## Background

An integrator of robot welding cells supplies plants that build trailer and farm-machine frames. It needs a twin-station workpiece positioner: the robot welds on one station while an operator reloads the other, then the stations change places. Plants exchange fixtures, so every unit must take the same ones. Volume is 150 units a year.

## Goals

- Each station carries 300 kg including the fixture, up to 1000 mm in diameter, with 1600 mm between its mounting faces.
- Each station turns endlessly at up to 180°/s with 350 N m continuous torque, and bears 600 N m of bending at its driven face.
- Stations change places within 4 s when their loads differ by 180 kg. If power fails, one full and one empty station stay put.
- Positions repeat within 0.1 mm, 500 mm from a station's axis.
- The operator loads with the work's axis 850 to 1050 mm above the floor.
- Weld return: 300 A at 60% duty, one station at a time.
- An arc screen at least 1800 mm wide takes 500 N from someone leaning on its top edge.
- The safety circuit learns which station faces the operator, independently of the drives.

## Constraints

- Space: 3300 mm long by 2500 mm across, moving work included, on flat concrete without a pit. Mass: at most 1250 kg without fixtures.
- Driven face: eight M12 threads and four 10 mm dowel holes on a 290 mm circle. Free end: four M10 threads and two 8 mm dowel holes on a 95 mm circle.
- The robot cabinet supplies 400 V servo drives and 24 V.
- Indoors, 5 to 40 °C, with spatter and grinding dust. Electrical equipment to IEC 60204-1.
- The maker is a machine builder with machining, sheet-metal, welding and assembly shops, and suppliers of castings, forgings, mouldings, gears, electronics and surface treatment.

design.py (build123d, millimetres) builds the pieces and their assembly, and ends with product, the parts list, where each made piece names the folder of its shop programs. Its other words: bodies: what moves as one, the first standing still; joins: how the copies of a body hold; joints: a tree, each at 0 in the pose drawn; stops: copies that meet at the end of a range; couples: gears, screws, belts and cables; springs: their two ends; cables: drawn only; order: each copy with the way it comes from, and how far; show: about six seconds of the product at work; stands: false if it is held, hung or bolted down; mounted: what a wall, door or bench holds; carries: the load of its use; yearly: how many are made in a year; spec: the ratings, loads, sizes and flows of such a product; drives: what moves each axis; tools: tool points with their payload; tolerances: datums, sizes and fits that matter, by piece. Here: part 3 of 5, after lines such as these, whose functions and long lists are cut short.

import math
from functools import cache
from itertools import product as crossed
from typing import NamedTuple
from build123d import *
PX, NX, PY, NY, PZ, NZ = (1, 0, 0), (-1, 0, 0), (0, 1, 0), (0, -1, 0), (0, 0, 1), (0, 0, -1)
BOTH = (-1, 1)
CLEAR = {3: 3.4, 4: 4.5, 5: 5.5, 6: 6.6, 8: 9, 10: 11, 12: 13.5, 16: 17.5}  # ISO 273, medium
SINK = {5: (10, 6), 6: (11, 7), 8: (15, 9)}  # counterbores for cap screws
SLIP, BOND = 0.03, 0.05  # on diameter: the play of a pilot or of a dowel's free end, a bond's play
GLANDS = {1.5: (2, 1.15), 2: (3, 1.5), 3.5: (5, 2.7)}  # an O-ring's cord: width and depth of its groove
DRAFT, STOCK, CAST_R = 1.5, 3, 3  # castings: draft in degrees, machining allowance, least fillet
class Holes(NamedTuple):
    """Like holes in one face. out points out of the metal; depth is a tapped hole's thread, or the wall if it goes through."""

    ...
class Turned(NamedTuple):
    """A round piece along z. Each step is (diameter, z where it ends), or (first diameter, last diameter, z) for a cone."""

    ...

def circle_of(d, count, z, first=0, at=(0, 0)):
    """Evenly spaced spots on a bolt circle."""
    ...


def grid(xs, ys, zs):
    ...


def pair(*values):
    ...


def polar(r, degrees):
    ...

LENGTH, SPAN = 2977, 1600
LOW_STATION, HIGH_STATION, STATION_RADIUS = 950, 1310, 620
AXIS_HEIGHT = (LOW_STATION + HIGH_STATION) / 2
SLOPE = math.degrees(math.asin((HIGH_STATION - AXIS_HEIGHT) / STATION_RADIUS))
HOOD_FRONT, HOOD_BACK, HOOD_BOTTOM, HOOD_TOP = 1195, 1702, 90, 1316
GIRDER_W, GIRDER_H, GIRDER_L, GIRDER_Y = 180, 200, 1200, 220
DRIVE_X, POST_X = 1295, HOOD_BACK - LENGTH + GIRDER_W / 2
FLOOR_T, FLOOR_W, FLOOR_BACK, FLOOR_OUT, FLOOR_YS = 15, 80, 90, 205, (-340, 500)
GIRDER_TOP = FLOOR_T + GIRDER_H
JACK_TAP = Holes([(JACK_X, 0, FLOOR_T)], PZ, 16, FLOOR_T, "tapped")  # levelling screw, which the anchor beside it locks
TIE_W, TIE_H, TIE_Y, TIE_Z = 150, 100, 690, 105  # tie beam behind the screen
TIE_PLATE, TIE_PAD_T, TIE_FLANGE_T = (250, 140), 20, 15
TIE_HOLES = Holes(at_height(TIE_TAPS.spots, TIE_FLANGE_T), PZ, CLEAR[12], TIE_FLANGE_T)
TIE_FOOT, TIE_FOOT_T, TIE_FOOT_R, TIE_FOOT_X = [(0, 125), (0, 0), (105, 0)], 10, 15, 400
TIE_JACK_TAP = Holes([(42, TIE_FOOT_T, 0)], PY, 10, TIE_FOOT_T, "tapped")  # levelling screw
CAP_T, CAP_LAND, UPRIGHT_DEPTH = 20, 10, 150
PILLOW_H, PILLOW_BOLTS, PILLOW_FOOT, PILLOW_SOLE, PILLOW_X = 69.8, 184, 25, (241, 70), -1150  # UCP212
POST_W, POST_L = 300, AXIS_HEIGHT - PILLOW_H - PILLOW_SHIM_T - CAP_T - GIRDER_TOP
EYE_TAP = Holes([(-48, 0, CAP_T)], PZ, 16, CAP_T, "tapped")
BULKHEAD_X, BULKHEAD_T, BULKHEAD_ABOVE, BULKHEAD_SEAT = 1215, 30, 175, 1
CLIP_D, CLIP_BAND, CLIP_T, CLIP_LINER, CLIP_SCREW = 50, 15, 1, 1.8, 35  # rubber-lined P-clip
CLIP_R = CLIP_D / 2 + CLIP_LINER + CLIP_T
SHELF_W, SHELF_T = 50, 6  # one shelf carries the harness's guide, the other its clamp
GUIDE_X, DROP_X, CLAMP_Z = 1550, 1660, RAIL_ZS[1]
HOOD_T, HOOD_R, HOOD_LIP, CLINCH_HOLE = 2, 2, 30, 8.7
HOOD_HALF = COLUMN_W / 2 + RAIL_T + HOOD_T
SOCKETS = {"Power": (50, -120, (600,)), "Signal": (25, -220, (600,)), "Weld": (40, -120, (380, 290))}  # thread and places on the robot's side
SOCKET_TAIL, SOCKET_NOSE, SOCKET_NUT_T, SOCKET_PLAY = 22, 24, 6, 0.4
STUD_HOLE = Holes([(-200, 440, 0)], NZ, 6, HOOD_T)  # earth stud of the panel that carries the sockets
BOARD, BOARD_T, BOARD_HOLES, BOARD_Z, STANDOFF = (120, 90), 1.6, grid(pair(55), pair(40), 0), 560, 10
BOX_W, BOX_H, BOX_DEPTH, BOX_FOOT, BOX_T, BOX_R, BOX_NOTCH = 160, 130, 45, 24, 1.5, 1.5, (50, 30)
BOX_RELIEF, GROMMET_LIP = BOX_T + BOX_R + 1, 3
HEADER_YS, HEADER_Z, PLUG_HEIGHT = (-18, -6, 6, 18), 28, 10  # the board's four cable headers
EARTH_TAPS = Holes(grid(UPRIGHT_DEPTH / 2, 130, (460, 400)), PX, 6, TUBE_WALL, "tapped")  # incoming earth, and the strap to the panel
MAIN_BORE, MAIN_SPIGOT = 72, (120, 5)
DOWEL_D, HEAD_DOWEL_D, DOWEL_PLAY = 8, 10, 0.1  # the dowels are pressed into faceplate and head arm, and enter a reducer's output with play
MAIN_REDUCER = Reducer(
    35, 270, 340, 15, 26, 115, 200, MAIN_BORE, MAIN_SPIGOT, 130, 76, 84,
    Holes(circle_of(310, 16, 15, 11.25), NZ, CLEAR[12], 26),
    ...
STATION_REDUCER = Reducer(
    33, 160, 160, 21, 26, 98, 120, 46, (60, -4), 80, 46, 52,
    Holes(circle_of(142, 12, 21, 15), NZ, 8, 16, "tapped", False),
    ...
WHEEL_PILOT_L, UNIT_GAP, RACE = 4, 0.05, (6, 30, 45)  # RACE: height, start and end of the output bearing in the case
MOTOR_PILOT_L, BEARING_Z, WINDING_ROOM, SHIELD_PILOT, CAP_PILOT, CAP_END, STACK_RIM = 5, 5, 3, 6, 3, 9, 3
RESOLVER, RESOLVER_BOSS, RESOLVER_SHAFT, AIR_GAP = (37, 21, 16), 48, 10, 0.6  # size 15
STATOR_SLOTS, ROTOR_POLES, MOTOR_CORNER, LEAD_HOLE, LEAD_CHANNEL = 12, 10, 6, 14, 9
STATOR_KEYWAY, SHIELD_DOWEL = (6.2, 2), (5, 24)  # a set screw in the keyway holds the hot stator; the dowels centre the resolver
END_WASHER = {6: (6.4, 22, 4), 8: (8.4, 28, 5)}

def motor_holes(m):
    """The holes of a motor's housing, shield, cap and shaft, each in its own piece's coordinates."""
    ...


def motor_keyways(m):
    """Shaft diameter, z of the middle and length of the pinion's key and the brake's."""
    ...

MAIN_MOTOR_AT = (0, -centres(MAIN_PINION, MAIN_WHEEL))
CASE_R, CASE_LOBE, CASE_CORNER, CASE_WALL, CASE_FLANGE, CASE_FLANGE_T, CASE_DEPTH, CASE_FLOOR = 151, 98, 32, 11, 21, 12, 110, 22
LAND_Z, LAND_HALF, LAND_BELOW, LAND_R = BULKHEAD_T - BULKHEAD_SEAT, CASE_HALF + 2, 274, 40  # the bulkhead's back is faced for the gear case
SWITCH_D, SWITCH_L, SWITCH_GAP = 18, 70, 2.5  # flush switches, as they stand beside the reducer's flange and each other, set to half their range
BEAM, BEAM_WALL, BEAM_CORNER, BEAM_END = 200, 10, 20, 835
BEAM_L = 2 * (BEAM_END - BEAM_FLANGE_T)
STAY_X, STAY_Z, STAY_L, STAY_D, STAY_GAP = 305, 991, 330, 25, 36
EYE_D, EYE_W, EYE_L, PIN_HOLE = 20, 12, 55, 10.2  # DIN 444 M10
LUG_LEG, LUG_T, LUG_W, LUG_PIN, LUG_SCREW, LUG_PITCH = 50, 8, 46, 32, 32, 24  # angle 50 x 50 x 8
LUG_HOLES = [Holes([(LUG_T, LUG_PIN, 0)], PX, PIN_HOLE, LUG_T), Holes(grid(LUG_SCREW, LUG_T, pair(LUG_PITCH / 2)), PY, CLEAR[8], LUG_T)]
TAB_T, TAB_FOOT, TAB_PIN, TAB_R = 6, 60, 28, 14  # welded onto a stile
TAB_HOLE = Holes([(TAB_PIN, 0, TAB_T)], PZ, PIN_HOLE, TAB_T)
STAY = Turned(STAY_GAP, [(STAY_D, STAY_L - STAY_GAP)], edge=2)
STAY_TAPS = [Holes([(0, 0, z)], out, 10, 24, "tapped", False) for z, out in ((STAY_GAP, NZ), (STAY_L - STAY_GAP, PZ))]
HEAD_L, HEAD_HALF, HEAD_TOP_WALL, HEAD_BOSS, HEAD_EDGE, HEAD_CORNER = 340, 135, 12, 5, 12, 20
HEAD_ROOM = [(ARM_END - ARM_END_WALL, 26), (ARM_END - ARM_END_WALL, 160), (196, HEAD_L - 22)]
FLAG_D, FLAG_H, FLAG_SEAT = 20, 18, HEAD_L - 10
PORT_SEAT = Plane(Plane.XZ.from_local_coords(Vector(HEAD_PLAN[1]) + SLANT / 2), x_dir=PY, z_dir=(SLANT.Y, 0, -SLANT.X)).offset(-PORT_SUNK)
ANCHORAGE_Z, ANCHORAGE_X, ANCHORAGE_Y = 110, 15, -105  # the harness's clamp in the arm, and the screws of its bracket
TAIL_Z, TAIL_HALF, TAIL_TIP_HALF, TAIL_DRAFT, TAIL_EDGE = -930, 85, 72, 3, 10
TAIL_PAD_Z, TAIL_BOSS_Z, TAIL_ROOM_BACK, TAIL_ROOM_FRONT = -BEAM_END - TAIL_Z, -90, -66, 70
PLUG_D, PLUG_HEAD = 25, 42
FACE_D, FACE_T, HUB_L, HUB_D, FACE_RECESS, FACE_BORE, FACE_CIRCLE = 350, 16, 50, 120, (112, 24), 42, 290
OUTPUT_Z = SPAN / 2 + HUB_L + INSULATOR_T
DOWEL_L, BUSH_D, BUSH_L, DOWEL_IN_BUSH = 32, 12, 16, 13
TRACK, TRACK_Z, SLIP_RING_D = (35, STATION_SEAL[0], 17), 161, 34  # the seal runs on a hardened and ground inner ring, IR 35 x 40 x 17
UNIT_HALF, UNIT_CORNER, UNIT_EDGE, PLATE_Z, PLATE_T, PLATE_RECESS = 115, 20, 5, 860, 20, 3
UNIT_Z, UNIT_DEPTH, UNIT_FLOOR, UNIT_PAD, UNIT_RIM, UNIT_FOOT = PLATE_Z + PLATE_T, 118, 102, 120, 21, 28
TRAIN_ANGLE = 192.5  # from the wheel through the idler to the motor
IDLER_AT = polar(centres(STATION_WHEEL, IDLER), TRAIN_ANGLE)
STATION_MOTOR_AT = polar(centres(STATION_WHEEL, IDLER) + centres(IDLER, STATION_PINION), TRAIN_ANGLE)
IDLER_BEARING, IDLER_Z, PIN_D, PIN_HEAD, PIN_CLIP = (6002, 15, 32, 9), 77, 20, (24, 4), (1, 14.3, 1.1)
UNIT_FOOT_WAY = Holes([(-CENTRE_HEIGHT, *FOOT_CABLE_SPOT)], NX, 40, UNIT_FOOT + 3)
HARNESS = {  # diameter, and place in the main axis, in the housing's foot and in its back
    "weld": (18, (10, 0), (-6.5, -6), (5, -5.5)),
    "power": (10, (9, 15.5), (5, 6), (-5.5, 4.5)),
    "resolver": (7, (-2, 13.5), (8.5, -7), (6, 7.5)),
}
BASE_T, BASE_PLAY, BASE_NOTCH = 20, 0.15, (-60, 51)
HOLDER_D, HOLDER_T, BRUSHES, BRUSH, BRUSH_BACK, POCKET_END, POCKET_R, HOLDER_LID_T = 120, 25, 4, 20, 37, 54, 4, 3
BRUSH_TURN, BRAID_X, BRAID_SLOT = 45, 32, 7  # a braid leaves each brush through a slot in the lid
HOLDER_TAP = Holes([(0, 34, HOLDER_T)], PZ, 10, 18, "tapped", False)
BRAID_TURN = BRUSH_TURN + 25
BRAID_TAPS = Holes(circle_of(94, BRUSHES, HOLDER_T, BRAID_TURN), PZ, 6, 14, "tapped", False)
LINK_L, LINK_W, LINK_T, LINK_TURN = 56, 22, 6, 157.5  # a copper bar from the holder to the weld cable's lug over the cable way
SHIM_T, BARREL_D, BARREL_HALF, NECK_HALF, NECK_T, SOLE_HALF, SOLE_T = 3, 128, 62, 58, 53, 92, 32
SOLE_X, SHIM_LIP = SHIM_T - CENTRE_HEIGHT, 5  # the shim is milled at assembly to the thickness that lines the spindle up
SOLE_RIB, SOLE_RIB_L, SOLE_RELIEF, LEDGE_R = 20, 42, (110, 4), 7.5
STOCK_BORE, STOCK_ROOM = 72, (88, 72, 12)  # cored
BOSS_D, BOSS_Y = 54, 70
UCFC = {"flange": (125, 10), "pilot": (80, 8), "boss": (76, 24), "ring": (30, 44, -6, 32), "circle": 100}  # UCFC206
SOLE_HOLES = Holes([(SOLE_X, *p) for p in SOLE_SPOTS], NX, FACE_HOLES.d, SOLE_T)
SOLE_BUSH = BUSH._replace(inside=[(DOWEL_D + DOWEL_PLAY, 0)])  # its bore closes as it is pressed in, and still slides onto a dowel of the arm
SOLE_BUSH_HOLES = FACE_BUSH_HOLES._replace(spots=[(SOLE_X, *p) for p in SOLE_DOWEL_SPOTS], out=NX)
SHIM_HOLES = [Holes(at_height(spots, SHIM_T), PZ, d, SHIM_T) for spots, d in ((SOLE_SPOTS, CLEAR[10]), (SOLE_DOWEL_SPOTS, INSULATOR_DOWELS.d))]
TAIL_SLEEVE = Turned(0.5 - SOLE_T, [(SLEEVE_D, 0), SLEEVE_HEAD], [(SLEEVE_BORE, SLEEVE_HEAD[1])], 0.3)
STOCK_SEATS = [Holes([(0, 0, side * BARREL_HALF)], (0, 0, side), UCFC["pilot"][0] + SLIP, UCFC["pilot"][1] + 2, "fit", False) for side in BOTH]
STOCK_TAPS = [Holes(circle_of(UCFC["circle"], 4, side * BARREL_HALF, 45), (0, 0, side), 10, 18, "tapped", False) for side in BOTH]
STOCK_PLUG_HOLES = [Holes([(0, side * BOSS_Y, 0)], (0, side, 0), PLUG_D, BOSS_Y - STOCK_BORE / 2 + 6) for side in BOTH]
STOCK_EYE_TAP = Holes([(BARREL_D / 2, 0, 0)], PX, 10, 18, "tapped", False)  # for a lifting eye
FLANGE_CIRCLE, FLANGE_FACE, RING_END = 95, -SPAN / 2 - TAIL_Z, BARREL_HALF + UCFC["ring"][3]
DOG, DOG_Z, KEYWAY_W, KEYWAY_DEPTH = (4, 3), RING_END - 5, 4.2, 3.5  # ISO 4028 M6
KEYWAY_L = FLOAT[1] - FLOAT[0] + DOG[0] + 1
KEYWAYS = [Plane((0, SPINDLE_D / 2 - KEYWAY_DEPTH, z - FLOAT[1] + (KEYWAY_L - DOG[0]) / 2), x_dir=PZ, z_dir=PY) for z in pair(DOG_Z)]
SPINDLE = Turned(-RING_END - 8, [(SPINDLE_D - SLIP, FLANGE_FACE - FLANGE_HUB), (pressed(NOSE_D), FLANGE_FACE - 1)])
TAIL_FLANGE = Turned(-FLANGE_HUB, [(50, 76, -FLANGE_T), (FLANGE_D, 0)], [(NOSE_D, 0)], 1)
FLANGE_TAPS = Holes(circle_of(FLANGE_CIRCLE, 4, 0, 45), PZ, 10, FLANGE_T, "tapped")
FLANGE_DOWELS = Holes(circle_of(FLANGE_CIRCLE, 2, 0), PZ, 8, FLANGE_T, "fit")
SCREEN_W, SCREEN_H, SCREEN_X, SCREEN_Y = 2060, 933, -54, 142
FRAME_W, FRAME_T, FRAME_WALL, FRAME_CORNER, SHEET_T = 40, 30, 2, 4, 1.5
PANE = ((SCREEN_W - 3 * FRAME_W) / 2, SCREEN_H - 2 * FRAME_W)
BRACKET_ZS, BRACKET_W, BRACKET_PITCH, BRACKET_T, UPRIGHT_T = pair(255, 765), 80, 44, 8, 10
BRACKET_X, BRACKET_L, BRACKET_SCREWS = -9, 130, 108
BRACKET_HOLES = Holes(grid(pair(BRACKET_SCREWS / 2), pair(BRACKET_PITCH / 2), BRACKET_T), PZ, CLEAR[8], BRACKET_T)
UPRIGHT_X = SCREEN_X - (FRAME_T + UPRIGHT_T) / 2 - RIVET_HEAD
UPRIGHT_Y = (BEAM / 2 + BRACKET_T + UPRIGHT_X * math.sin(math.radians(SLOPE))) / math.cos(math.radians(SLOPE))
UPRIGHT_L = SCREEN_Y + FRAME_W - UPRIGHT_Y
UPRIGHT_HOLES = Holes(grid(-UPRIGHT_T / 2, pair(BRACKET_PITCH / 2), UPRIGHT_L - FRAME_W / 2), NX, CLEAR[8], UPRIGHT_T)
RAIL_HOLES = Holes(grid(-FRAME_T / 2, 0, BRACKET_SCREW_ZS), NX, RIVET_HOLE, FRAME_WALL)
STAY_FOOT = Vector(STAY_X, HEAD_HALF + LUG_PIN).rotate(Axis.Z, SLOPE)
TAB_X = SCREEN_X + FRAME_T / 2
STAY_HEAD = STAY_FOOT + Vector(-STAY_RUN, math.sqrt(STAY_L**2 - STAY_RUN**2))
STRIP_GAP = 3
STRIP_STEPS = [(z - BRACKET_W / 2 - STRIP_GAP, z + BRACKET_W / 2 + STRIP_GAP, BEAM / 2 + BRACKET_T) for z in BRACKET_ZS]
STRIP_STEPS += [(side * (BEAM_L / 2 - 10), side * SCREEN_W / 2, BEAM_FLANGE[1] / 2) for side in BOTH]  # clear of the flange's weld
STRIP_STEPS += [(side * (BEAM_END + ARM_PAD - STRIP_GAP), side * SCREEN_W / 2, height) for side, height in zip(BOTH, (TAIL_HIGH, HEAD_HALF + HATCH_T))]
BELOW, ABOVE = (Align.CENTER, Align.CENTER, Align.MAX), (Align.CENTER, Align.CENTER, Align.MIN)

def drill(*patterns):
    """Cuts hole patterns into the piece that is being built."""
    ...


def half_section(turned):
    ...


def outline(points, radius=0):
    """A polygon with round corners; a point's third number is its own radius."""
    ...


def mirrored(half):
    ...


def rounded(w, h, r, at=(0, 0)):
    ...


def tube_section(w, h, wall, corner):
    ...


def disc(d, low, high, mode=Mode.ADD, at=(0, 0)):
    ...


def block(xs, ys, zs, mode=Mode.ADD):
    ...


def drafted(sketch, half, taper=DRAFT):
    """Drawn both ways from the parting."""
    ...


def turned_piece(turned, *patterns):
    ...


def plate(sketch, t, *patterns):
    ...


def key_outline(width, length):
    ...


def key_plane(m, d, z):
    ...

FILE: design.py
# ================================================================ tailstock
def tailstock_body():
    """The outside as cast; the mould parts at z = 0."""
    sole, ledge = SOLE_X - STOCK - 2, SOLE_X + SOLE_T + STOCK + 1
    with BuildPart() as stock:
        add(drafted(rounded(ledge - sole, 2 * SOLE_HALF, 5, ((sole + ledge) / 2, 0)), BARREL_HALF))
        with BuildPart() as neck:
            add(drafted(rounded(-SOLE_X, 2 * NECK_HALF, 5, (SOLE_X / 2, 0)), NECK_T))
            fillet(neck.faces().filter_by(Plane.XY).edges().filter_by(Axis.X), CAST_R)
        fillet([e for e in stock.edges() if abs(e.center().X - ledge) < 2 and abs(abs(e.center().Z) - NECK_T) < 0.01], CAST_R)
        with BuildSketch(mode=Mode.PRIVATE) as barrel:
            Circle(BARREL_D / 2)
        add(drafted(barrel.sketch, BARREL_HALF + STOCK))
        rib = [(SOLE_X + SOLE_T, SOLE_HALF - 2), (ledge + 2, SOLE_HALF - 2), (ledge + SOLE_RIB_L, NECK_HALF - 3)]
        add(drafted(outline(rib + [(x, -y) for x, y in rib[::-1]]), SOLE_RIB, 2 * DRAFT))
        with BuildPart():  # bosses for the plugs
            with Locations(Plane.XZ.location):
                Cylinder(BOSS_D / 2, 2 * BOSS_Y)
            add(drafted(rounded(2 * BOSS_D, 2 * BOSS_Y, 5), BOSS_D), mode=Mode.INTERSECT)
    return stock.part


def tailstock_core():
    with BuildPart() as core:
        disc(STOCK_BORE, -BARREL_HALF - STOCK, BARREL_HALF + STOCK)
        extrude(Plane.YZ.offset(-STOCK_BORE / 3) * rounded(*STOCK_ROOM), 2 * STOCK - SOLE_X - STOCK_BORE / 3, dir=NX)
    return core.part


def ledge_outline(side):
    """What is milled off the sole under two screws."""
    return rounded(4 * LEDGE_R, 2 * SOLE_T, LEDGE_R, (SOLE_X + SOLE_T + 2 * LEDGE_R, side * (NECK_HALF - STOCK + SOLE_T)))


def make_tailstock():
    with BuildPart() as stock:
        add(tailstock_body())
        add(tailstock_core(), mode=Mode.SUBTRACT)
        block((SOLE_X, BARREL_D), pair(BARREL_D), pair(BARREL_HALF), Mode.INTERSECT)  # sole and barrel ends are milled
        block((SOLE_X, SOLE_X + SOLE_RELIEF[1]), pair(SOLE_RELIEF[0] / 2), pair(BARREL_D), Mode.SUBTRACT)
        for side, end in crossed(BOTH, BOTH):
            extrude(Plane.XY.offset(end * (SOLE_RIB + 1)) * ledge_outline(side), end * BARREL_HALF, mode=Mode.SUBTRACT)
        drill(SOLE_HOLES, SOLE_BUSH_HOLES, *STOCK_SEATS, *STOCK_TAPS, *STOCK_PLUG_HOLES, STOCK_EYE_TAP)
    return stock.part


def shim_outline():
    return rounded(2 * (SOLE_HALF + SHIM_LIP), 2 * (BARREL_HALF + SHIM_LIP), 5)


def make_insulating_shim():
    return plate(shim_outline(), SHIM_T, *SHIM_HOLES)


def make_tailstock_sleeve():
    return turned_piece(TAIL_SLEEVE)


def make_tailstock_bush():
    return turned_piece(SOLE_BUSH)


def make_tail_spindle():
    with BuildPart() as spindle:
        revolve(half_section(SPINDLE), Axis.Z)
        for floor in KEYWAYS:
            extrude(floor * key_outline(KEYWAY_W, KEYWAY_L), KEYWAY_DEPTH, mode=Mode.SUBTRACT)
    return spindle.part


def make_tail_flange():
    return turned_piece(TAIL_FLANGE, FLANGE_TAPS, FLANGE_DOWELS)


# ================================================================ screens
def mitred_tube(length, *patterns):
    with BuildPart() as tube:
        extrude(tube_section(FRAME_T, FRAME_W, FRAME_WALL, FRAME_CORNER), length / 2, both=True)
        for side in BOTH:
            split(bisect_by=Plane((0, 0, side * (length - FRAME_W) / 2), z_dir=(0, -1, -side)))
        drill(*patterns)
    return tube.part


def make_inner_rail():
    return mitred_tube(SCREEN_W, RAIL_HOLES)


def make_outer_rail():
    return mitred_tube(SCREEN_W)


def make_stile():
    return mitred_tube(SCREEN_H)


def make_mullion():
    with BuildPart() as tube:
        extrude(tube_section(FRAME_T, FRAME_W, FRAME_WALL, FRAME_CORNER), PANE[1] / 2, both=True)
    return tube.part


def make_screen_panel():
    return plate(rounded(*PANE, 1), SHEET_T)


def make_screen_strip():
    """y = 0 is the inner rail's lower edge."""
    slope, x = math.radians(SLOPE), SCREEN_X + FRAME_T / 2 + SHEET_T

    def edge(height):
        return (height + STRIP_GAP + x * math.sin(slope)) / math.cos(slope) - SCREEN_Y

    with BuildPart() as strip:
        block((0, SHEET_T), (edge(BEAM / 2), FRAME_W / 2), pair(SCREEN_W / 2))
        for start, end, height in STRIP_STEPS:
            block((0, SHEET_T), (edge(BEAM / 2), edge(height)), (start, end), Mode.SUBTRACT)
    return strip.part


def make_bracket_base():
    return plate(rounded(BRACKET_L, BRACKET_W, 5), BRACKET_T, BRACKET_HOLES)


def make_bracket_upright():
    with BuildPart() as upright:
        block(pair(UPRIGHT_T / 2), pair(BRACKET_W / 2), (-UPRIGHT_T, UPRIGHT_L))
        split(bisect_by=Plane.XY.rotated((0, -SLOPE, 0)))  # it stands plumb on the sloping beam
        drill(UPRIGHT_HOLES)
    return upright.part


def make_stay():
    return turned_piece(STAY, *STAY_TAPS)

def make_stay_lug():
    with BuildPart() as lug:
        block((0, LUG_LEG), (0, LUG_T), pair(LUG_W / 2))
        block((0, LUG_T), (0, LUG_LEG), pair(LUG_W / 2))
        drill(*LUG_HOLES)
    return lug.part


def make_stay_tab():
    tip = TAB_PIN + TAB_R
    return plate(outline([(0, -TAB_FOOT / 2), (tip, -TAB_R + 2, TAB_R - 2), (tip, TAB_R - 2, TAB_R - 2), (0, TAB_FOOT / 2)]), TAB_T, TAB_HOLE)

# ================================================================ standard parts and bought units
CAP_HEAD = {4: (7, 3), 5: (8.5, 4), 6: (10, 5), 8: (13, 6), 10: (16, 8), 12: (18, 10), 16: (24, 14)}  # ISO 4762: head, key
DOME_HEAD = {3: (5.6, 2.4, 2), 5: (9.5, 2.75, 3), 6: (10.5, 3.3, 4)}  # ISO 7045, ISO 7380: head, height, key
NUTS = {"ISO4035 M10": (16, 5), "ISO4032 M10": (16, 8.4), "ISO7040 M6": (10, 5.2, 1.8), "ISO7040 M10": (16, 8.4, 3)}  # flats, height, nylon collar
WASHERS = {6: (6.4, 12, 1.6), 16: (17, 30, 3)}  # ISO 7089
CLINCH = (11, 4, 0.9)
PILLOW = {"top": 138, "body": 45, "seat": 110, "outer": 27, "ring": (60, 75.6, -25.4, 39.7)}  # UCP212
GRUBS = {"pillow": (10, 8, 10, (30, 150)), "tail": (6, 10, RING_END - DOG_Z, (90,))}  # set screws: size, length, distance from the ring's end, angles
EARTH_LUG = (6.4, 10, 1.7, 23, 5.5, 3.8, 8)  # hole, palm, thickness, length, tube, bore, barrel
WELD_LUG, BRAID_LUG = (10.5, 25, 3.5, 24, 17, 13.5, 8, 36), (6.4, 13, 2.5, 13, 8.5, 5.5, 6, 20)  # angled: hole, palm, thickness, reach, tube, bore, barrel from and to
MOTOR_SOCKET = Turned(-16, [(12, -8), (16, 0), (21, 3), (17, 13)], edge=0.3)  # M17
MOTOR_PLUG = Turned(3, [(21, 24), (19, 42), (19, 17, 53)], [(17, 13), (0, 53)], 0.3)
RESOLVER_SOCKET = Turned(-16, [(12, -8), (16, 0), (18, 3), (12, 13)], edge=0.3)  # M12: neither plug fits the other's socket
RESOLVER_PLUG = Turned(3, [(15, 20), (14.5, 38), (14.5, 11, 48)], [(12, 13), (0, 48)], 0.3)
SCREW_PLUG, PLUG_RING = Turned(-12, [(12, -2.25), (9.6, 0), (17, 3)]), (12.2, 16, 0, 1.5)  # DIN 908, DIN 7603
SEALING_PLUG = Turned(-12, [(PLUG_D + 0.5, 0), (PLUG_HEAD, 3)], [(PLUG_D - 4, 0), (0, 3)], 1)
SWITCH_NUT = (24, 4)


def hexagon(flats, low, high, mode=Mode.ADD):
    extrude(Plane.XY.offset(low) * outline([polar(flats / math.sqrt(3), 60 * k) for k in range(6)]), high - low, dir=PZ, mode=mode)


def ring(bore, outside, low, high):
    with BuildPart() as piece:
        disc(outside, low, high)
        disc(bore, low, high, Mode.SUBTRACT)
    return piece.part


def screw(d, length, head, key):
    """head: its outline (r, z) outward from the shank."""
    tip, top = min(0.6, d / 10), head[-1][1]
    with BuildPart() as piece:
        revolve(Plane.XZ * outline([(0, -length), (d / 2 - tip, -length), (d / 2, tip - length), *head, (0, top)]), Axis.Z)
        hexagon(key, top - 0.45 * d, top, Mode.SUBTRACT)
    return piece.part


def nut(d, flats, height, collar=0):
    with BuildPart() as piece:
        hexagon(flats, 0, height)
        if collar:
            disc(flats - 1, height, height + collar)
        disc(d, 0, height + collar, Mode.SUBTRACT)
    return piece.part


@cache
def standard(designation):
    kind, size = designation.split()
    d, *rest = (float(n) for n in size.lstrip("M").split("x"))
    r = d / 2
    if kind == "ISO4762":
        wide, key = CAP_HEAD[d]
        return screw(d, *rest, [(r, 0), (wide / 2, 0), (wide / 2, 0.9 * d), (wide / 2 - 0.1 * d, d)], key)
    if kind in ("ISO7380", "ISO7045"):
        wide, high, key = DOME_HEAD[d]
        return screw(d, *rest, [(r, 0), (wide / 2, 0), (wide / 2, 0.15 * high), (0.45 * wide, 0.45 * high), (0.35 * wide, 0.8 * high), (0.65 * key, high)], key)
    if kind == "ISO10642":
        return screw(d, *rest, [(r, -0.62 * d), (1.12 * d, 0)], 0.625 * d)
    if kind == "ISO4026":
        return screw(d, *rest, [(r, 0)], r)
    if kind == "ISO2338":
        return turned_piece(Turned(0, [(d, *rest)], edge=d / 10))
    if kind == "ISO7089":
        return ring(*WASHERS[d][:2], 0, WASHERS[d][2])
    if kind == "CLINCH":
        return turned_piece(Turned(-CLINCH[2], [(CLINCH_HOLE, 0), CLINCH[:2]], [(d, CLINCH[1])], 0))
    if kind == "STUD":
        return turned_piece(Turned(0, [(d, *rest)], edge=0))
    if kind == "ORING":
        return Torus(r + rest[0] / 2, rest[0] / 2)
    return nut(d, *NUTS[designation])


def bearing_ring(bearing, inner):
    """The row of balls is drawn as a band in the outer ring, which runs in the inner ring's groove."""
    _, bore, outside, width = bearing
    split_d, track, low, high = bore + 0.32 * (outside - bore), bore + 0.22 * (outside - bore), 0.3 * width, 0.7 * width
    if inner:
        return turned_piece(Turned(0, [(split_d, low - UNIT_GAP), (track, high + UNIT_GAP), (split_d, width)], [(bore, width)], 0.3))
    return turned_piece(Turned(0, [(outside, width)], [(split_d + 0.6, low), (track + 0.6, high), (split_d + 0.6, width)], 0.3))


def shaft_seal(d, outside, w):
    """The air side lies on z = 0."""
    r, h = d / 2, (outside - d) / 2
    case = [(0.93, 0), (1, 0.1), (1, 0.9), (0.93, 1), (0.76, 1), (0.72, 0.95), (0.72, 0.28)]
    lip = [(0.3, 0.28), (0.25, 0.42), (0.36, 0.6), (0.36, 0.88), (0.23, 0.95), (0, 0.72), (0.205, 0.28), (0.22, 0)]
    with BuildPart() as seal:
        revolve(Plane.XZ * outline([(r + a * h, b * w) for a, b in case] + [(r + a * w, b * w) for a, b in lip]), Axis.Z)
    return seal.part


def sealing_cord(sketch, cord):
    """A ring spliced from round cord, as it lies in its groove."""
    line = sketch.face().outer_wire()
    with BuildPart() as piece:
        with BuildSketch(Plane(line @ 0, z_dir=line % 0)):
            Circle(cord / 2)
        sweep(path=line)
    return piece.part


def wave_spring(m):
    outside, bore, t, high, _ = m.preload
    wave = (high - t) / 2
    rims = [Edge.make_spline([(*polar(d / 2, a), wave * (1 + math.cos(math.radians(3 * a)))) for a in range(0, 360, 10)], periodic=True) for d in (bore, outside)]
    with BuildPart() as piece:
        extrude(Face.make_surface_from_curves(*rims), t, dir=PZ)
    return piece.part


def circlip(clip):
    t, groove, _ = clip
    r, width = groove / 2, 0.15 * groove
    with BuildPart() as piece:
        disc(groove + 1.6 * width, 0, t, at=(0, 0.2 * width))
        block(pair(2.3 * width), (-r - 1.4 * width, -0.6 * r), (0, t))  # lugs for the pliers
        disc(groove, 0, t, Mode.SUBTRACT)
        block(pair(0.75 * width), (-groove, 0), (0, t), Mode.SUBTRACT)
    return piece.part


def parallel_key(m, which):
    return plate(key_outline(m.key[0], motor_keyways(m)[which][2]), m.key[0])


def end_washer(m):
    bore, outside, t = END_WASHER[m.nose[2]]
    return ring(bore, outside, 0, t)


def stator_stack(m):
    outside, bore, stack, _ = m.stator
    with BuildPart() as piece:
        add(turned_piece(Turned(0, [(outside, stack)], [(bore, stack)])))
        with PolarLocations(bore / 2, STATOR_SLOTS):
            Box(4, 2, stack, align=ABOVE, mode=Mode.SUBTRACT)  # slot mouths
        block((-outside, STATOR_KEYWAY[1] - outside / 2), pair(STATOR_KEYWAY[0] / 2), (0, stack), Mode.SUBTRACT)
    return piece.part


def stator_windings(m):
    outside, bore, stack, end = m.stator
    with BuildPart() as piece:
        for low, high in ((-end, 0), (stack, stack + end)):
            add(turned_piece(Turned(low, [(outside - 2 * STACK_RIM, high)], [(bore + 3, high)], 2)))
    return piece.part


def magnet_rotor(m):
    outside, length = m.stator[1] - 2 * AIR_GAP, m.stator[2] + 4
    with BuildPart() as piece:
        add(ring(m.rotor_bore, outside, 0, length))
        with PolarLocations(outside / 2, ROTOR_POLES):
            Box(8, 1, length, align=ABOVE, mode=Mode.SUBTRACT)  # between the magnets
    return piece.part


def brake_screws(m):
    return Holes(circle_of(m.brake[2], 3, m.brake[1], 90), PZ, m.brake[3] + 0.3, m.brake[1])


def brake_body(m):
    """Coil, armature and spacer sleeves."""
    outside, length, _, size, _, hub, _, lining = m.brake
    with BuildPart() as piece:
        add(turned_piece(Turned(lining, [(outside, length)], [(hub + 1, length)], 1)))
        for x, y, _ in brake_screws(m).spots:
            disc(2 * size, 0, lining + 1, at=(x, y))
        drill(brake_screws(m))
    return piece.part


def brake_disc(m):
    _, _, circle, size, bore, hub, hub_l, lining = m.brake
    with BuildPart() as piece:
        disc(circle - 2 * size - 2, 0, lining)
        disc(hub, 0, hub_l)
        disc(bore, 0, hub_l, Mode.SUBTRACT)
        block((0, bore / 2 + m.key[3]), pair(m.key[0] / 2), (0, hub_l), Mode.SUBTRACT)
    return piece.part


def resolver_stator():
    return turned_piece(Turned(0, [RESOLVER[::2]], [RESOLVER[1:]]))


def resolver_rotor():
    return ring(RESOLVER_SHAFT, RESOLVER[1] - AIR_GAP, 0, RESOLVER[2])


def reducer_case(r):
    high, start, end = RACE
    step, gap = end + 5, 2 * UNIT_GAP
    outside = [(r.case_d, r.back)] if r.flange_d == r.case_d else [(r.flange_d, r.front + r.flange_t), (r.case_d, r.back)]
    inside = [(r.output_d + gap, start - UNIT_GAP), (r.output_d + 2 * high + gap, end + UNIT_GAP), (r.output_d + gap, step)]
    inside += [(r.input_d + gap, step + start - UNIT_GAP), (r.input_d + 2 * high + gap, step + start + high + UNIT_GAP), (r.input_d + gap, r.back)]
    return turned_piece(Turned(r.front, outside, inside), r.case_holes)


def reducer_output(r):
    high, start, end = RACE
    d, length = r.pilot
    outside, inside = [(r.output_d, start), (r.output_d + 2 * high, end), (r.output_d, end + 5 - UNIT_GAP)], [(r.output_bore, end + 5 - UNIT_GAP)]
    if length > 0:
        return turned_piece(Turned(-length, [(d, 0), *outside], inside), r.output_taps, r.output_dowels, *r.tube_seat)
    return turned_piece(Turned(0, outside, [(d, -length), *inside]), r.output_taps, r.output_dowels)


def reducer_input(r):
    high, start, end = RACE
    step, tip = end + 5, r.end + WHEEL_PILOT_L
    outside = [(r.input_d, step + start), (r.input_d + 2 * high, step + start + high), (r.input_d, r.end), (r.wheel_pilot - SLIP, tip)]
    return turned_piece(Turned(step + UNIT_GAP, outside, [(r.bore, tip)]), r.input_taps)


def grub_taps(race, grub):
    """For the set screws in a bearing's inner ring."""
    bore, outside, _, end = race
    return [Holes([(*polar(outside / 2, turn), end - grub[2])], (*polar(1, turn), 0), grub[0], (outside - bore) / 2 + 1, "tapped") for turn in grub[3]]


def grub_places(race, grub):
    return [taps.places(grub[1] - (race[1] - race[0] + 0.02) / 2)[0] for taps in grub_taps(race, grub)]


def dog_screw():
    d, length, *_ = GRUBS["tail"]
    with BuildPart() as piece:
        add(screw(d, length - DOG[1], [(d / 2, 0)], d / 2))
        disc(DOG[0], -length, DOG[1] - length)
    return piece.part


def insert_ring(race, grub):
    bore, outside, start, end = race
    return turned_piece(Turned(start, [(outside, end)], [(bore, end)]), *grub_taps(race, grub))


def pillow_housing():
    """With its outer ring; the shaft runs along z, and the foot lies at -y."""
    hub, (length, width), foot = PILLOW["top"] - PILLOW_H, PILLOW_SOLE, Plane((0, -PILLOW_H, 0), x_dir=PX, z_dir=PY)
    with BuildPart() as housing:
        extrude(foot * rounded(length, width, 0.3 * width), PILLOW_FOOT)
        disc(2 * hub, -PILLOW["body"] / 2, PILLOW["body"] / 2)
        extrude(outline(mirrored([(1.12 * hub, PILLOW_FOOT / 2 - PILLOW_H), (hub, 0)])), PILLOW["body"] / 2, both=True)
        for side in BOTH:
            disc(PILLOW["seat"] - 6, *sorted((side * PILLOW["outer"] / 2, side * width)), Mode.SUBTRACT)
            extrude(foot * Pos(side * PILLOW_BOLTS / 2, 0) * key_outline(20, 25), PILLOW_FOOT, mode=Mode.SUBTRACT)
        disc(PILLOW["ring"][1] + 2 * UNIT_GAP, -width, width, Mode.SUBTRACT)
    return housing.part


def flange_unit_holes():
    return Holes(circle_of(UCFC["circle"], 4, UCFC["flange"][1], 45), PZ, 12, UCFC["flange"][1])


def flange_unit():
    (pilot_d, pilot_l), boss = UCFC["pilot"], UCFC["boss"]
    return turned_piece(Turned(-pilot_l, [(pilot_d, 0), UCFC["flange"], boss], [(UCFC["ring"][1] + 2 * UNIT_GAP, boss[1] - 3), (62, boss[1])], 1), flange_unit_holes())


def lifting_eye():
    with BuildPart() as eye:
        revolve(Plane.XZ * outline([(0, -27), (7, -27), (8, -26), (8, 0), (17.5, 0), (17.5, 5.4), (4, 12), (0, 12)]), Axis.Z)  # DIN 580 M16
        with Locations(Location((0, 0, 30.5), (90, 0, 0))):
            Torus(24.5, 7)
    return eye.part


def stay_eye():
    with BuildPart() as eye:
        disc(10, 0, EYE_L)
        with Locations(Plane.XZ.location):
            Cylinder(EYE_D / 2, EYE_W)
            Cylinder(5.05, EYE_W, mode=Mode.SUBTRACT)
    return eye.part


def screw_plug():
    with BuildPart() as plug:
        add(turned_piece(SCREW_PLUG))
        hexagon(6, -4, 3, Mode.SUBTRACT)
    return plug.part


def standoff():
    with BuildPart() as piece:
        hexagon(5.5, 0, STANDOFF)
        disc(3, -6, 0)
        disc(3, STANDOFF - 6, STANDOFF, Mode.SUBTRACT)
    return piece.part


def cable_lug(hole, palm, t, length, tube, bore, barrel):
    end = length - palm / 2
    with BuildPart() as lug:
        extrude(outline([(-palm / 2, -palm / 2, palm / 2 - 1), (end - barrel + 1, -tube / 2), (end - barrel + 1, tube / 2), (-palm / 2, palm / 2, palm / 2 - 1)]), t)
        disc(hole, 0, t, Mode.SUBTRACT)
        drum = Plane((end - barrel, 0, tube / 2), z_dir=PX).location
        with Locations(drum):
            add(turned_piece(Turned(0, [(tube, barrel)], [(0, 2), (bore, barrel)], 0)))
    return lug.part


def angled_lug(hole, palm, t, x, tube, bore, low, high):
    """Its barrel stands upright."""
    with BuildPart() as lug:
        extrude(outline([(-palm / 2, -palm / 2, palm / 3), (x + t / 2, -tube / 2), (x + t / 2, tube / 2), (-palm / 2, palm / 2, palm / 3)]), t)
        block((x - t / 2, x + t / 2), pair(bore / 2), (0, low))
        disc(tube, low, high, at=(x, 0))
        disc(bore, low + 2, high, Mode.SUBTRACT, (x, 0))
        disc(hole, 0, t, Mode.SUBTRACT)
    return lug.part


def cable_clip():
    """Band and liner in one; the cables run along y."""
    with BuildPart() as clip:
        block((0, CLIP_SCREW + CLIP_BAND / 2), pair(CLIP_BAND / 2), (0, 2 * CLIP_T))
        with Locations(Location((0, 0, CLIP_R), (90, 0, 0))):
            Cylinder(CLIP_R, CLIP_BAND)
            Cylinder(CLIP_D / 2, CLIP_BAND, mode=Mode.SUBTRACT)
        disc(CLEAR[6], 0, 2 * CLIP_T, Mode.SUBTRACT, (CLIP_SCREW, 0))
    return clip.part


def clip_insert():
    """Split rubber, with a hole for each of the six cables, which run along z."""
    holes = [Holes([(side * x, side * y, CLIP_BAND / 2)], PZ, d, CLIP_BAND) for d, (x, y), *_ in HARNESS.values() for side in BOTH]
    return turned_piece(Turned(-CLIP_BAND / 2, [(CLIP_D + 0.5, CLIP_BAND / 2)]), *holes)


def box_grommet():
    """Drawn in its place, in the notch of the board's box."""
    (width, height), wall = BOX_NOTCH, (BOX_H / 2 - BOX_T, BOX_H / 2)
    with BuildPart() as grommet:
        block(pair(width / 2), wall, (BOX_DEPTH - height, BOX_DEPTH))
        for face, way in zip(wall, BOTH):
            block(pair(width / 2 + GROMMET_LIP), (face, face + way * GROMMET_LIP), (BOX_DEPTH - height - GROMMET_LIP, BOX_DEPTH))
        drill(Holes(grid(HEADER_YS, wall[1] + GROMMET_LIP, BOX_DEPTH - STANDOFF - BOARD_T - PLUG_HEIGHT), PY, 7, BOX_T + 2 * GROMMET_LIP))
    return grommet.part


def duct_grommet():
    """Drawn in its place, in the foot of a gear housing, where it grips the three cables."""
    (x, y, z), d = UNIT_FOOT_WAY.spots[0], UNIT_FOOT_WAY.d
    with BuildPart() as grommet:
        with Locations(*UNIT_FOOT_WAY.places()):
            add(turned_piece(Turned(-15, [(d + 0.5, 0), (d + 6, GROMMET_LIP)], edge=1)))
        drill(*[Holes([(x - GROMMET_LIP, y + across, z + along)], NX, size, 15 + GROMMET_LIP) for size, _, (across, along), _ in HARNESS.values()])
    return grommet.part


def panel_socket(name):
    d = SOCKETS[name][0]
    return turned_piece(Turned(-SOCKET_TAIL, [(d, 0), (d + 12, 4), (d + 2, SOCKET_NOSE)], [(0, 8), (d - 6, SOCKET_NOSE)], 1))


def panel_nut(name):
    d = SOCKETS[name][0]
    return nut(d, d + 10, SOCKET_NUT_T)


def carbon_brush():
    side = BRUSH / 2 - 0.1
    with BuildPart() as brush:
        block((0, BRUSH_BACK), pair(side), pair(side))
        disc(SLIP_RING_D, -side, side, Mode.SUBTRACT)
    return brush.part


# ================================================================ where everything stands
def frame(origin, z, x):
    return Plane(origin, x_dir=x, z_dir=z).location


def inside(frames, *places):
    """Each place, or list of places, in each of the frames."""
    frames = frames if isinstance(frames, list) else [frames]
    return [f * p for f in frames for group in places for p in (group if isinstance(group, list) else [group])]


def up(z, turn=0, at=(0, 0)):
    return Pos(*at, z) * Rot(0, 0, turn)


def in_groove(cord):
    """From a face down to the middle of the cord in its groove."""
    return up(-GLANDS[cord][1] / 2)


def every(patterns, lift=0):
    return [place for holes in patterns for place in holes.places(lift)]


FLIP, ENDS = Rot(180, 0, 0), [Rot(0, 0, 0), Rot(0, 180, 0)]
MAIN = frame((0, 0, AXIS_HEIGHT), PX, PY)
SIDES = [MAIN * Rot(0, 0, 180), MAIN]  # station 1 is the low one, on the operator's side
HALVES = inside(SIDES, Rot(0, 0, SLOPE))
ROTOR, STATIONS = HALVES[1], inside(HALVES, Pos(STATION_RADIUS, 0))

GIRDERS = [frame((x, GIRDER_Y, FLOOR_T + GIRDER_H / 2), PY, NX) for x in (DRIVE_X, POST_X)]
TIE_PADS = [frame((DRIVE_X - GIRDER_W / 2, TIE_Y, TIE_Z), NX, NY), frame((POST_X + GIRDER_W / 2, TIE_Y, TIE_Z), PX, PY)]
TIE_FLANGES = inside(TIE_PADS, up(TIE_PAD_T))
FLOOR_PLATES = [up(0, turn, (x, y)) for x, turn in ((DRIVE_X, 180), (POST_X, 0)) for y in FLOOR_YS]
TIE_FEET = [frame(((DRIVE_X + POST_X) / 2 + x, TIE_Y - TIE_W / 2, 0), NX, NY) for x in pair(TIE_FOOT_X)]
POST_CAP, COLUMN = Pos(POST_X, 0, GIRDER_TOP + POST_L), Pos(DRIVE_X, 0, GIRDER_TOP)
BULKHEAD, PILLOW_BLOCK = MAIN * up(BULKHEAD_X), MAIN * up(PILLOW_X)
SHELVES = [frame((GUIDE_X, 0, AXIS_HEIGHT - CLIP_R - SHELF_T), PZ, PX), frame((DROP_X - CLIP_R - SHELF_T, 0, CLAMP_Z), PX, NZ)]
PILLOW_SHIM = POST_CAP * Pos(PILLOW_X - POST_X, 0, CAP_T)
HOOD_REAR = HOOD_BACK - HOOD_T
SOCKET_PANEL, SIDE_PANEL = frame((HOOD_REAR, HOOD_HALF, HOOD_BOTTOM), NY, PX), frame((HOOD_REAR, -HOOD_HALF, HOOD_BOTTOM), PY, NX)
BACK_PANEL, HOOD_LID = frame((HOOD_REAR, 0, HOOD_BOTTOM), PX, PY), Pos(HOOD_REAR, 0, HOOD_TOP - HOOD_T)
SOCKETS_AT = {name: [SOCKET_PANEL * Pos(x, y) * FLIP for y in ys] for name, (_, x, ys) in SOCKETS.items()}
BOARD_SEAT = frame((DRIVE_X + UPRIGHT_DEPTH / 2, 0, BOARD_Z), PX, PY)
BOARD_BOX = BOARD_SEAT * up(BOX_DEPTH) * ENDS[1]
EARTHS, EARTH_STUD = inside(COLUMN, [frame(spot, PX, way) for spot, way in zip(EARTH_TAPS.spots, (PZ, NZ))]), SOCKET_PANEL * Pos(STUD_HOLE.spots[0])
STRAP_LUG = EARTH_STUD * up(HOOD_T, 180)

MAIN_UNIT, GEAR_CASE = MAIN * up(BEAM_END + HEAD_L), BULKHEAD * up(LAND_Z)
MAIN_OUTPUT, MAIN_INPUT = ROTOR * up(BEAM_END + HEAD_L), MAIN_UNIT * up(0, -90)
MAIN_GEAR, MAIN_SERVO = MAIN_INPUT * up(MAIN_REDUCER.end), GEAR_CASE * up(CASE_DEPTH, -90, MAIN_MOTOR_AT)
TUBE_SEAT = MAIN_OUTPUT * up(-MAIN_SPIGOT[1])
SWITCH_FACE = BEAM_END + FLAG_SEAT + FLAG_H + SWITCH_GAP
HEAD_ARM, TAIL_ARM = ROTOR * up(BEAM_END), ROTOR * up(TAIL_Z)
BEAM_FLANGES = inside(inside(ROTOR, ENDS), up(BEAM_L / 2))
ARM_COVERS = inside(HALVES, frame((0, HEAD_HALF, BEAM_END), PY, NX))
PORT_COVER, HARNESS_BRACKET = HEAD_ARM * PORT_SEAT.location, HEAD_ARM * frame((ANCHORAGE_X, -CLIP_R, HEAD_ROOM[0][1]), NX, NY)
ARM_CLIP = HEAD_ARM * frame((0, -CLIP_R, ANCHORAGE_Z), PY, PX)
STUB_SHAFT = TAIL_ARM * up(TAIL_BOSS_Z) * FLIP

FACEPLATES, UNITS, PLATES, HOUSINGS = (inside(STATIONS, up(z)) for z in (SPAN / 2, OUTPUT_Z, PLATE_Z, UNIT_Z))
INPUTS = inside(UNITS, up(0, TRAIN_ANGLE))
WHEELS, PINS = inside(INPUTS, up(STATION_REDUCER.end)), inside(HOUSINGS, up(IDLER_Z, 0, IDLER_AT))
SERVOS, BASES = inside(HOUSINGS, up(UNIT_PAD, 0, STATION_MOTOR_AT)), inside(HOUSINGS, up(UNIT_DEPTH))
HOLDERS = inside(BASES, up(BASE_T))
BRUSH_WAYS = inside(HOLDERS, [up(HOLDER_T - BRUSH / 2, BRUSH_TURN + 360 * k / BRUSHES) for k in range(BRUSHES)])
BRAID_LUGS = inside(HOLDERS, [Pos(spot) * up(HOLDER_LID_T, BRAID_TURN + 360 * k / BRUSHES) for k, spot in enumerate(BRAID_TAPS.spots)])
WELD_LINKS = inside(HOLDERS, Pos(HOLDER_TAP.spots[0]) * up(HOLDER_LID_T, LINK_TURN))
WELD_LUGS = inside(WELD_LINKS, Pos(LINK_L, 0, LINK_T + WELD_LUG[2]) * FLIP)
CUPS = inside(FACEPLATES, up(FACE_RECESS[1]) * FLIP)
TAILSTOCKS = inside(STATIONS, up(TAIL_Z))
FLANGE_UNITS = inside(inside(TAILSTOCKS, ENDS), up(BARREL_HALF))

SCREENS = inside(SIDES, Pos(SCREEN_X, SCREEN_Y))
INNER_RAILS, SCREEN_MIDDLES = inside(SCREENS, Pos(0, FRAME_W / 2)), inside(SCREENS, Pos(0, SCREEN_H / 2))
STILES = inside(SCREEN_MIDDLES, [end * up((SCREEN_W - FRAME_W) / 2) * Rot(-90, 0, 0) for end in ENDS[::-1]])
BRACKETS = inside(HALVES, [frame((BRACKET_X, BEAM / 2, z), PY, PX) for z in BRACKET_ZS])
UPRIGHTS = inside(SIDES, [frame((UPRIGHT_X, UPRIGHT_Y, z), PY, PX) for z in BRACKET_ZS])
STAY_WAY = (STAY_HEAD - STAY_FOOT).normalized()
STAYS = inside(SIDES, [frame((STAY_FOOT.X, STAY_FOOT.Y, side * STAY_Z), STAY_WAY, STAY_WAY.cross(Vector(PZ))) for side in BOTH])
STAY_ENDS = inside(STAYS, up(0), up(STAY_L) * ENDS[1])
ARM_LUGS = inside(HALVES, [frame((STAY_X, HEAD_HALF, side * (STAY_Z - EYE_W / 2)), (side, 0, 0), (0, 0, -side)) for side in BOTH])
TABS = inside(SIDES, [frame((TAB_X, STAY_HEAD.Y, side * (STAY_Z + EYE_W / 2)), (0, 0, side), PX) for side in BOTH])


def on_both_panels(holes):
    other = holes._replace(spots=[(-x, y, z) for x, y, z in holes.spots], out=(-holes.out[0], *holes.out[1:]))
    return inside(SOCKET_PANEL, holes.places()) + inside(SIDE_PANEL, other.places())


# ================================================================ parts list: body, places and what each piece is
ORANGE, GREY, BRIGHT = "#d9822b paint", "#4b4b4b paint", "bright steel"
S235, S355, C45, GEAR_STEEL, IRON, DUCTILE = "mild steel S235", "structural steel S355", "steel C45", "alloy steel 42CrMo4", "cast iron", "ductile iron"
LAMINATE = ("phenolic laminate", "#8a5a2b plastic")


def made(material, finish):
    return {"material": material, "finish": finish}


def bought(name, material=None, finish=None, grams=None, threads=()):
    words = {"bought": name, "material": material, "finish": finish, "grams": grams, "threads": list(threads)}
    return {key: value for key, value in words.items() if value}


def thread(male, d, pitch, low, high):
    return {"male": male, "d": d, "pitch": pitch, "from": [0, 0, low], "to": [0, 0, high]}


def tapped(*patterns):
    return [{"male": False, "d": h.d, "pitch": h.pitch, "from": list(p), "to": list(Vector(p) - Vector(h.out) * h.depth)} for h in patterns for p in h.spots]


def cap_screw(d, length, finish="blackened steel"):
    return bought(f"ISO4762 M{d}x{length}", finish=finish)


def button_screw(d, length, finish=GREY):
    return bought(f"ISO7380 M{d}x{length}", finish=finish)


def seal_entry(d, outside, w, kind="A"):
    return bought(f"rotary shaft seal {d} x {outside} x {w}, type {kind}, nbr", "rubber", "black rubber", round(0.0022 * (outside**2 - d**2) * w / 1.3))


def o_ring_entry(bore, cord):
    return bought(f"ORING {bore}x{cord}")


def cord_entry(cord, grams):
    return bought(f"round sealing cord {cord} mm, nbr, spliced to a ring", "rubber NBR", "black rubber", grams)


def clip_entry(d, clip):
    return bought(f"shaft circlip DIN 471 {d} x {clip[0]}, groove {clip[1]} x {clip[2]}", "spring steel", "blackened steel", round(0.0032 * d**2 * clip[0], 1)) | {"flexible": True}


def reducer_rows(name, r, bodies, places, grams, rating):
    title = f"hollow cycloidal reducer {r.ratio}:1, {rating} N m, with output bearing and seals"
    threads = (tapped(r.case_holes) if r.case_holes.kind == "tapped" else (), tapped(r.output_taps, *r.tube_seat[:1]), tapped(r.input_taps))
    rows = zip(("case", "output", "input"), bodies, places, grams, threads)
    return {f"{name} reducer {part}": (body, at, bought(title, "hardened steel", BRIGHT, g, t)) for part, body, at, g, t in rows}


def motor_rows(name, m, fixed, turning, at, phase, torques, amps, grams, lengths):
    """A servo motor, built from its parts; phase turns its shaft so that the pinion meshes."""
    holes, shafts, brakes = motor_holes(m), inside(at, up(0, phase)), inside(at, up(m.brake_z))
    size = f"{m.stator[0]} x {m.stator[2]}, {torques[0]} N m at {amps} A, 400 V"
    stator, brake = f"frameless servo motor {size}, with PTC", f"spring-applied brake {torques[1]} N m, 24 V, bore {m.brake[4]}, {m.brake[0]} x {m.brake[1]}"
    spring = "wave spring washer for bearing {0}, {1} x {2} x {3}, {5} N".format(m.rear[0], *m.preload)
    keys = [inside(shafts, key_plane(m, d, z).location) for d, z, _ in motor_keyways(m)]
    key = [bought(f"parallel key DIN6885 A {m.key[0]} x {m.key[0]} x {length}, steel C45", C45, BRIGHT, 3) for *_, length in motor_keyways(m)]
    tip, (_, washer_d, washer_t) = inside(shafts, up(m.nose[1] - m.pinion[2]) * FLIP), END_WASHER[m.nose[2]]
    signal, power = (inside(at, up(m.cap_z) * place) for place in holes["sockets"].places())
    rear, dowels = up(m.shield_z - SHIELD_PILOT), holes["shield dowels"].backs((SHIELD_DOWEL[1] - m.shield_t) / 2 - SHIELD_DOWEL[1])
    rows = {
        "motor housing": (fixed, at, made("aluminium 6061-T6", ORANGE)),
        "motor shield": (fixed, inside(at, up(m.shield_z)), made(C45, ORANGE)),
        "motor cap": (fixed, inside(at, up(m.cap_z)), made("aluminium 6061-T6", ORANGE)),
        "motor shaft": (turning, shafts, made("alloy steel 42CrMo4", BRIGHT)),
        "pinion": (turning, inside(shafts, up(m.nose[1] - m.pinion[2])), made(GEAR_STEEL, BRIGHT)),
        "motor stator": (fixed, inside(at, up(m.stack_z)), bought(stator, "laminated silicon steel", "steel", grams[0])),
        "motor windings": (fixed, inside(at, up(m.stack_z)), bought(stator, "copper, potted", "copper", grams[1])),
        "stator screw": (fixed, inside(at, holes["stator screw"].places()), bought("ISO4026 M6x12", finish=ORANGE)),
        "shield dowel": (fixed, inside(inside(at, up(m.shield_z)), dowels), bought("ISO2338 {}x{}".format(*SHIELD_DOWEL))),
        "motor rotor": (turning, inside(shafts, up(m.stack_z - 2)), bought(stator, "steel with neodymium magnets", "nickel", grams[2])),
        "motor seal": (fixed, inside(at, up(m.seal[2] - MOTOR_PILOT_L) * FLIP), seal_entry(*m.seal)),
        "front bearing outer ring": (fixed, inside(at, up(BEARING_Z)), bought(f"BEARING {m.front[0]}")),
        "front bearing inner ring": (turning, inside(at, up(BEARING_Z)), bought(f"BEARING {m.front[0]}")),
        "rear bearing outer ring": (fixed, inside(at, rear), bought(f"BEARING {m.rear[0]}")),
        "rear bearing inner ring": (turning, inside(at, rear), bought(f"BEARING {m.rear[0]}")),
        "preload spring": (fixed, inside(at, rear * up(m.rear[3])), bought(spring, "spring steel", BRIGHT, round(m.preload[2] ** 2 * 6, 1)) | {"flexible": True}),
        "brake body": (fixed, brakes, bought(brake, S235, "zinc steel", grams[3])),
        "brake disc": (turning, inside(shafts, up(m.brake_z)), bought(brake, "steel hub, aluminium disc with linings", "black linings", grams[4])),
        "brake screw": (fixed, inside(brakes, brake_screws(m).places()), cap_screw(m.brake[3], lengths[0])),
        "brake key": (turning, keys[1], key[1]),
        "brake circlip": (turning, inside(shafts, up(m.brake_z + m.brake[6])), clip_entry(m.brake[4], m.clip)),
        "resolver stator": (fixed, inside(at, up(m.resolver_z)), bought("brushless resolver stator, size 15, 1 to 7 V, 10 kHz", "silicon steel, copper", "steel", 65)),
        "resolver rotor": (turning, inside(at, up(m.resolver_z)), bought("brushless resolver rotor, size 15", "silicon steel, copper", "copper", 25)),
        "motor tie screw": (fixed, inside(inside(at, up(m.cap_z)), holes["cap ties"].places(-SINK[m.tie[0]][1])), cap_screw(m.tie[0], lengths[1], ORANGE)),
        "motor socket": (fixed, power, bought("keyed servo socket M17, 630 V 20 A, panel thread M16 x 1.5", "brass", "nickel", 25, [thread(True, 16, 1.5, 0, -8), thread(True, 17, 1, 3, 13)])),
        "motor plug": (fixed, power, bought("keyed servo plug M17 with cable clamp, 630 V 20 A", "brass", "nickel", 55, [thread(False, 17, 1, 3, 13)])),
        "resolver socket": (fixed, signal, bought("keyed signal socket M12, 8 poles, 30 V 2 A, panel thread M16 x 1.5", "brass", "nickel", 18, [thread(True, 16, 1.5, 0, -8), thread(True, 12, 1, 3, 13)])),
        "resolver plug": (fixed, signal, bought("keyed signal plug M12, 8 poles, screened, 30 V 2 A", "brass", "nickel", 30, [thread(False, 12, 1, 3, 13)])),
        "pinion key": (turning, keys[0], key[0]),
        "pinion washer": (turning, tip, bought(f"shaft end washer M{m.nose[2]}, {washer_d} x {washer_t}", C45, "blackened steel", 3 * washer_t)),
        "pinion screw": (turning, inside(tip, up(washer_t)), cap_screw(m.nose[2], {6: 16, 8: 25}[m.nose[2]])),
        "motor O-ring": (fixed, inside(at, in_groove(m.o_ring[1])), o_ring_entry(*m.o_ring)),
        "motor screw": (fixed, inside(at, holes["flange"].backs()), cap_screw(m.bolt, lengths[2], ORANGE)),
    }
    return {f"{name} {part}": row for part, row in rows.items()}


def socket_rows(name, title, grams):
    d = SOCKETS[name][0]
    return {
        f"{name} socket": ("frame", SOCKETS_AT[name], bought(f"{title}, M{d} x 1.5", "zinc alloy", "nickel", grams, [thread(True, d, 1.5, 0, -SOCKET_TAIL)])),
        f"{name} socket nut": ("frame", inside(SOCKETS_AT[name], FLIP * up(HOOD_T)), bought(f"lock nut M{d} x 1.5", "brass", "nickel", d, [thread(False, d, 1.5, 0, SOCKET_NUT_T)])),
    }


GREASE_PLUG = bought("screw plug DIN908 M12x1.5, steel, hexagon socket 6", S235, "zinc steel", 13, [thread(True, 12, 1.5, -2.25, -12)])
PLUG_RING_ENTRY = bought("flat sealing ring DIN 7603 12 x 16 x 1.5, copper, for M12", "copper, annealed", "copper", 1.1)
EARTH_LUG_ENTRY = bought("tubular cable lug 6 mm2, M6", "copper, tinned", "tin", 2)
CLIP_ENTRY = bought(f"rubber-lined steel cable clip {CLIP_D} mm, band {CLIP_BAND}, M6", "zinc steel", "zinc steel", 31)
INSERT_ENTRY = bought(f"split rubber insert for a {CLIP_D} mm clip, two cables each of 18, 10 and 7 mm", "rubber NBR", "black rubber", 22)
DOWEL_ENTRY = bought(f"ISO2338 {DOWEL_D}x{DOWEL_L}")
DOG_ENTRY = bought("set screw with dog point DIN 915 M6 x 10", "steel 45H", "blackened steel", 1.3, [thread(True, 6, 1, 0, DOG[1] - GRUBS["tail"][1])])
RIVET_NUT_ENTRY = bought("steel rivet nut M8 with flat head, for 0.5 to 3 mm", "zinc steel", "zinc steel", 7, [thread(False, 8, 1.25, -8.5, -16.5)])
PILLOW_NAME, UCFC_NAME = "plummer bearing unit P212 with set screws, shaft 60", "piloted flange bearing unit UCFC206 for a floating shaft, shaft 30"
PLUG_NAME = f"rubber blanking plug {PLUG_D} mm, head {PLUG_HEAD}"
PARTS = {  # "{}" in a body's name stands for the station's number
    "Girder": ("frame", GIRDERS, made(S355, GREY)),
    "Girder cap": ("frame", inside(inside(GIRDERS, ENDS), up(GIRDER_L / 2)), made(S235, GREY)),
    "Floor plate": ("frame", FLOOR_PLATES, made(S235, GREY)),
    "Levelling screw": ("frame", inside(FLOOR_PLATES, JACK_TAP.places(16 - FLOOR_T)), bought("ISO4026 M16x16", finish=GREY)),
    "Tie pad": ("frame", TIE_PADS, made(S235, GREY)),
    "Tie flange": ("frame", TIE_FLANGES, made(S235, GREY)),
    "Tie beam": ("frame", [frame(((DRIVE_X + POST_X) / 2, TIE_Y, TIE_Z), PX, PY)], made(S355, GREY)),
    "Tie foot": ("frame", TIE_FEET, made(S235, GREY)),
    "Tie levelling screw": ("frame", inside(TIE_FEET, TIE_JACK_TAP.places(12 - TIE_FOOT_T)), bought("ISO4026 M10x12", finish=GREY)),

    "Tie screw": ("frame", inside(TIE_FLANGES, TIE_HOLES.places()), cap_screw(12, 30)),
    "Post": ("frame", [Pos(POST_X, 0, GIRDER_TOP)], made(S355, GREY)),
    "Post cap": ("frame", [POST_CAP], made(S235, GREY)),
    "Lifting eye": ("frame", inside(POST_CAP, Pos(EYE_TAP.spots[0]) * up(0, 90)), bought("eye bolt DIN580 M16, 700 kg, steel C15E, zinc-plated", "forged steel C15E", GREY, 273, [thread(True, 16, 2, -27, 0)])),
    "Pillow shim": ("frame", [PILLOW_SHIM], made(S235, "zinc steel")),
    "Pillow block": ("frame", [PILLOW_BLOCK], bought(PILLOW_NAME, IRON, GREY, 4025)),
    "Pillow block inner ring": ("rotor", [PILLOW_BLOCK], bought(PILLOW_NAME, "bearing steel 100Cr6", BRIGHT, 675, tapped(*grub_taps(PILLOW["ring"], GRUBS["pillow"])))),
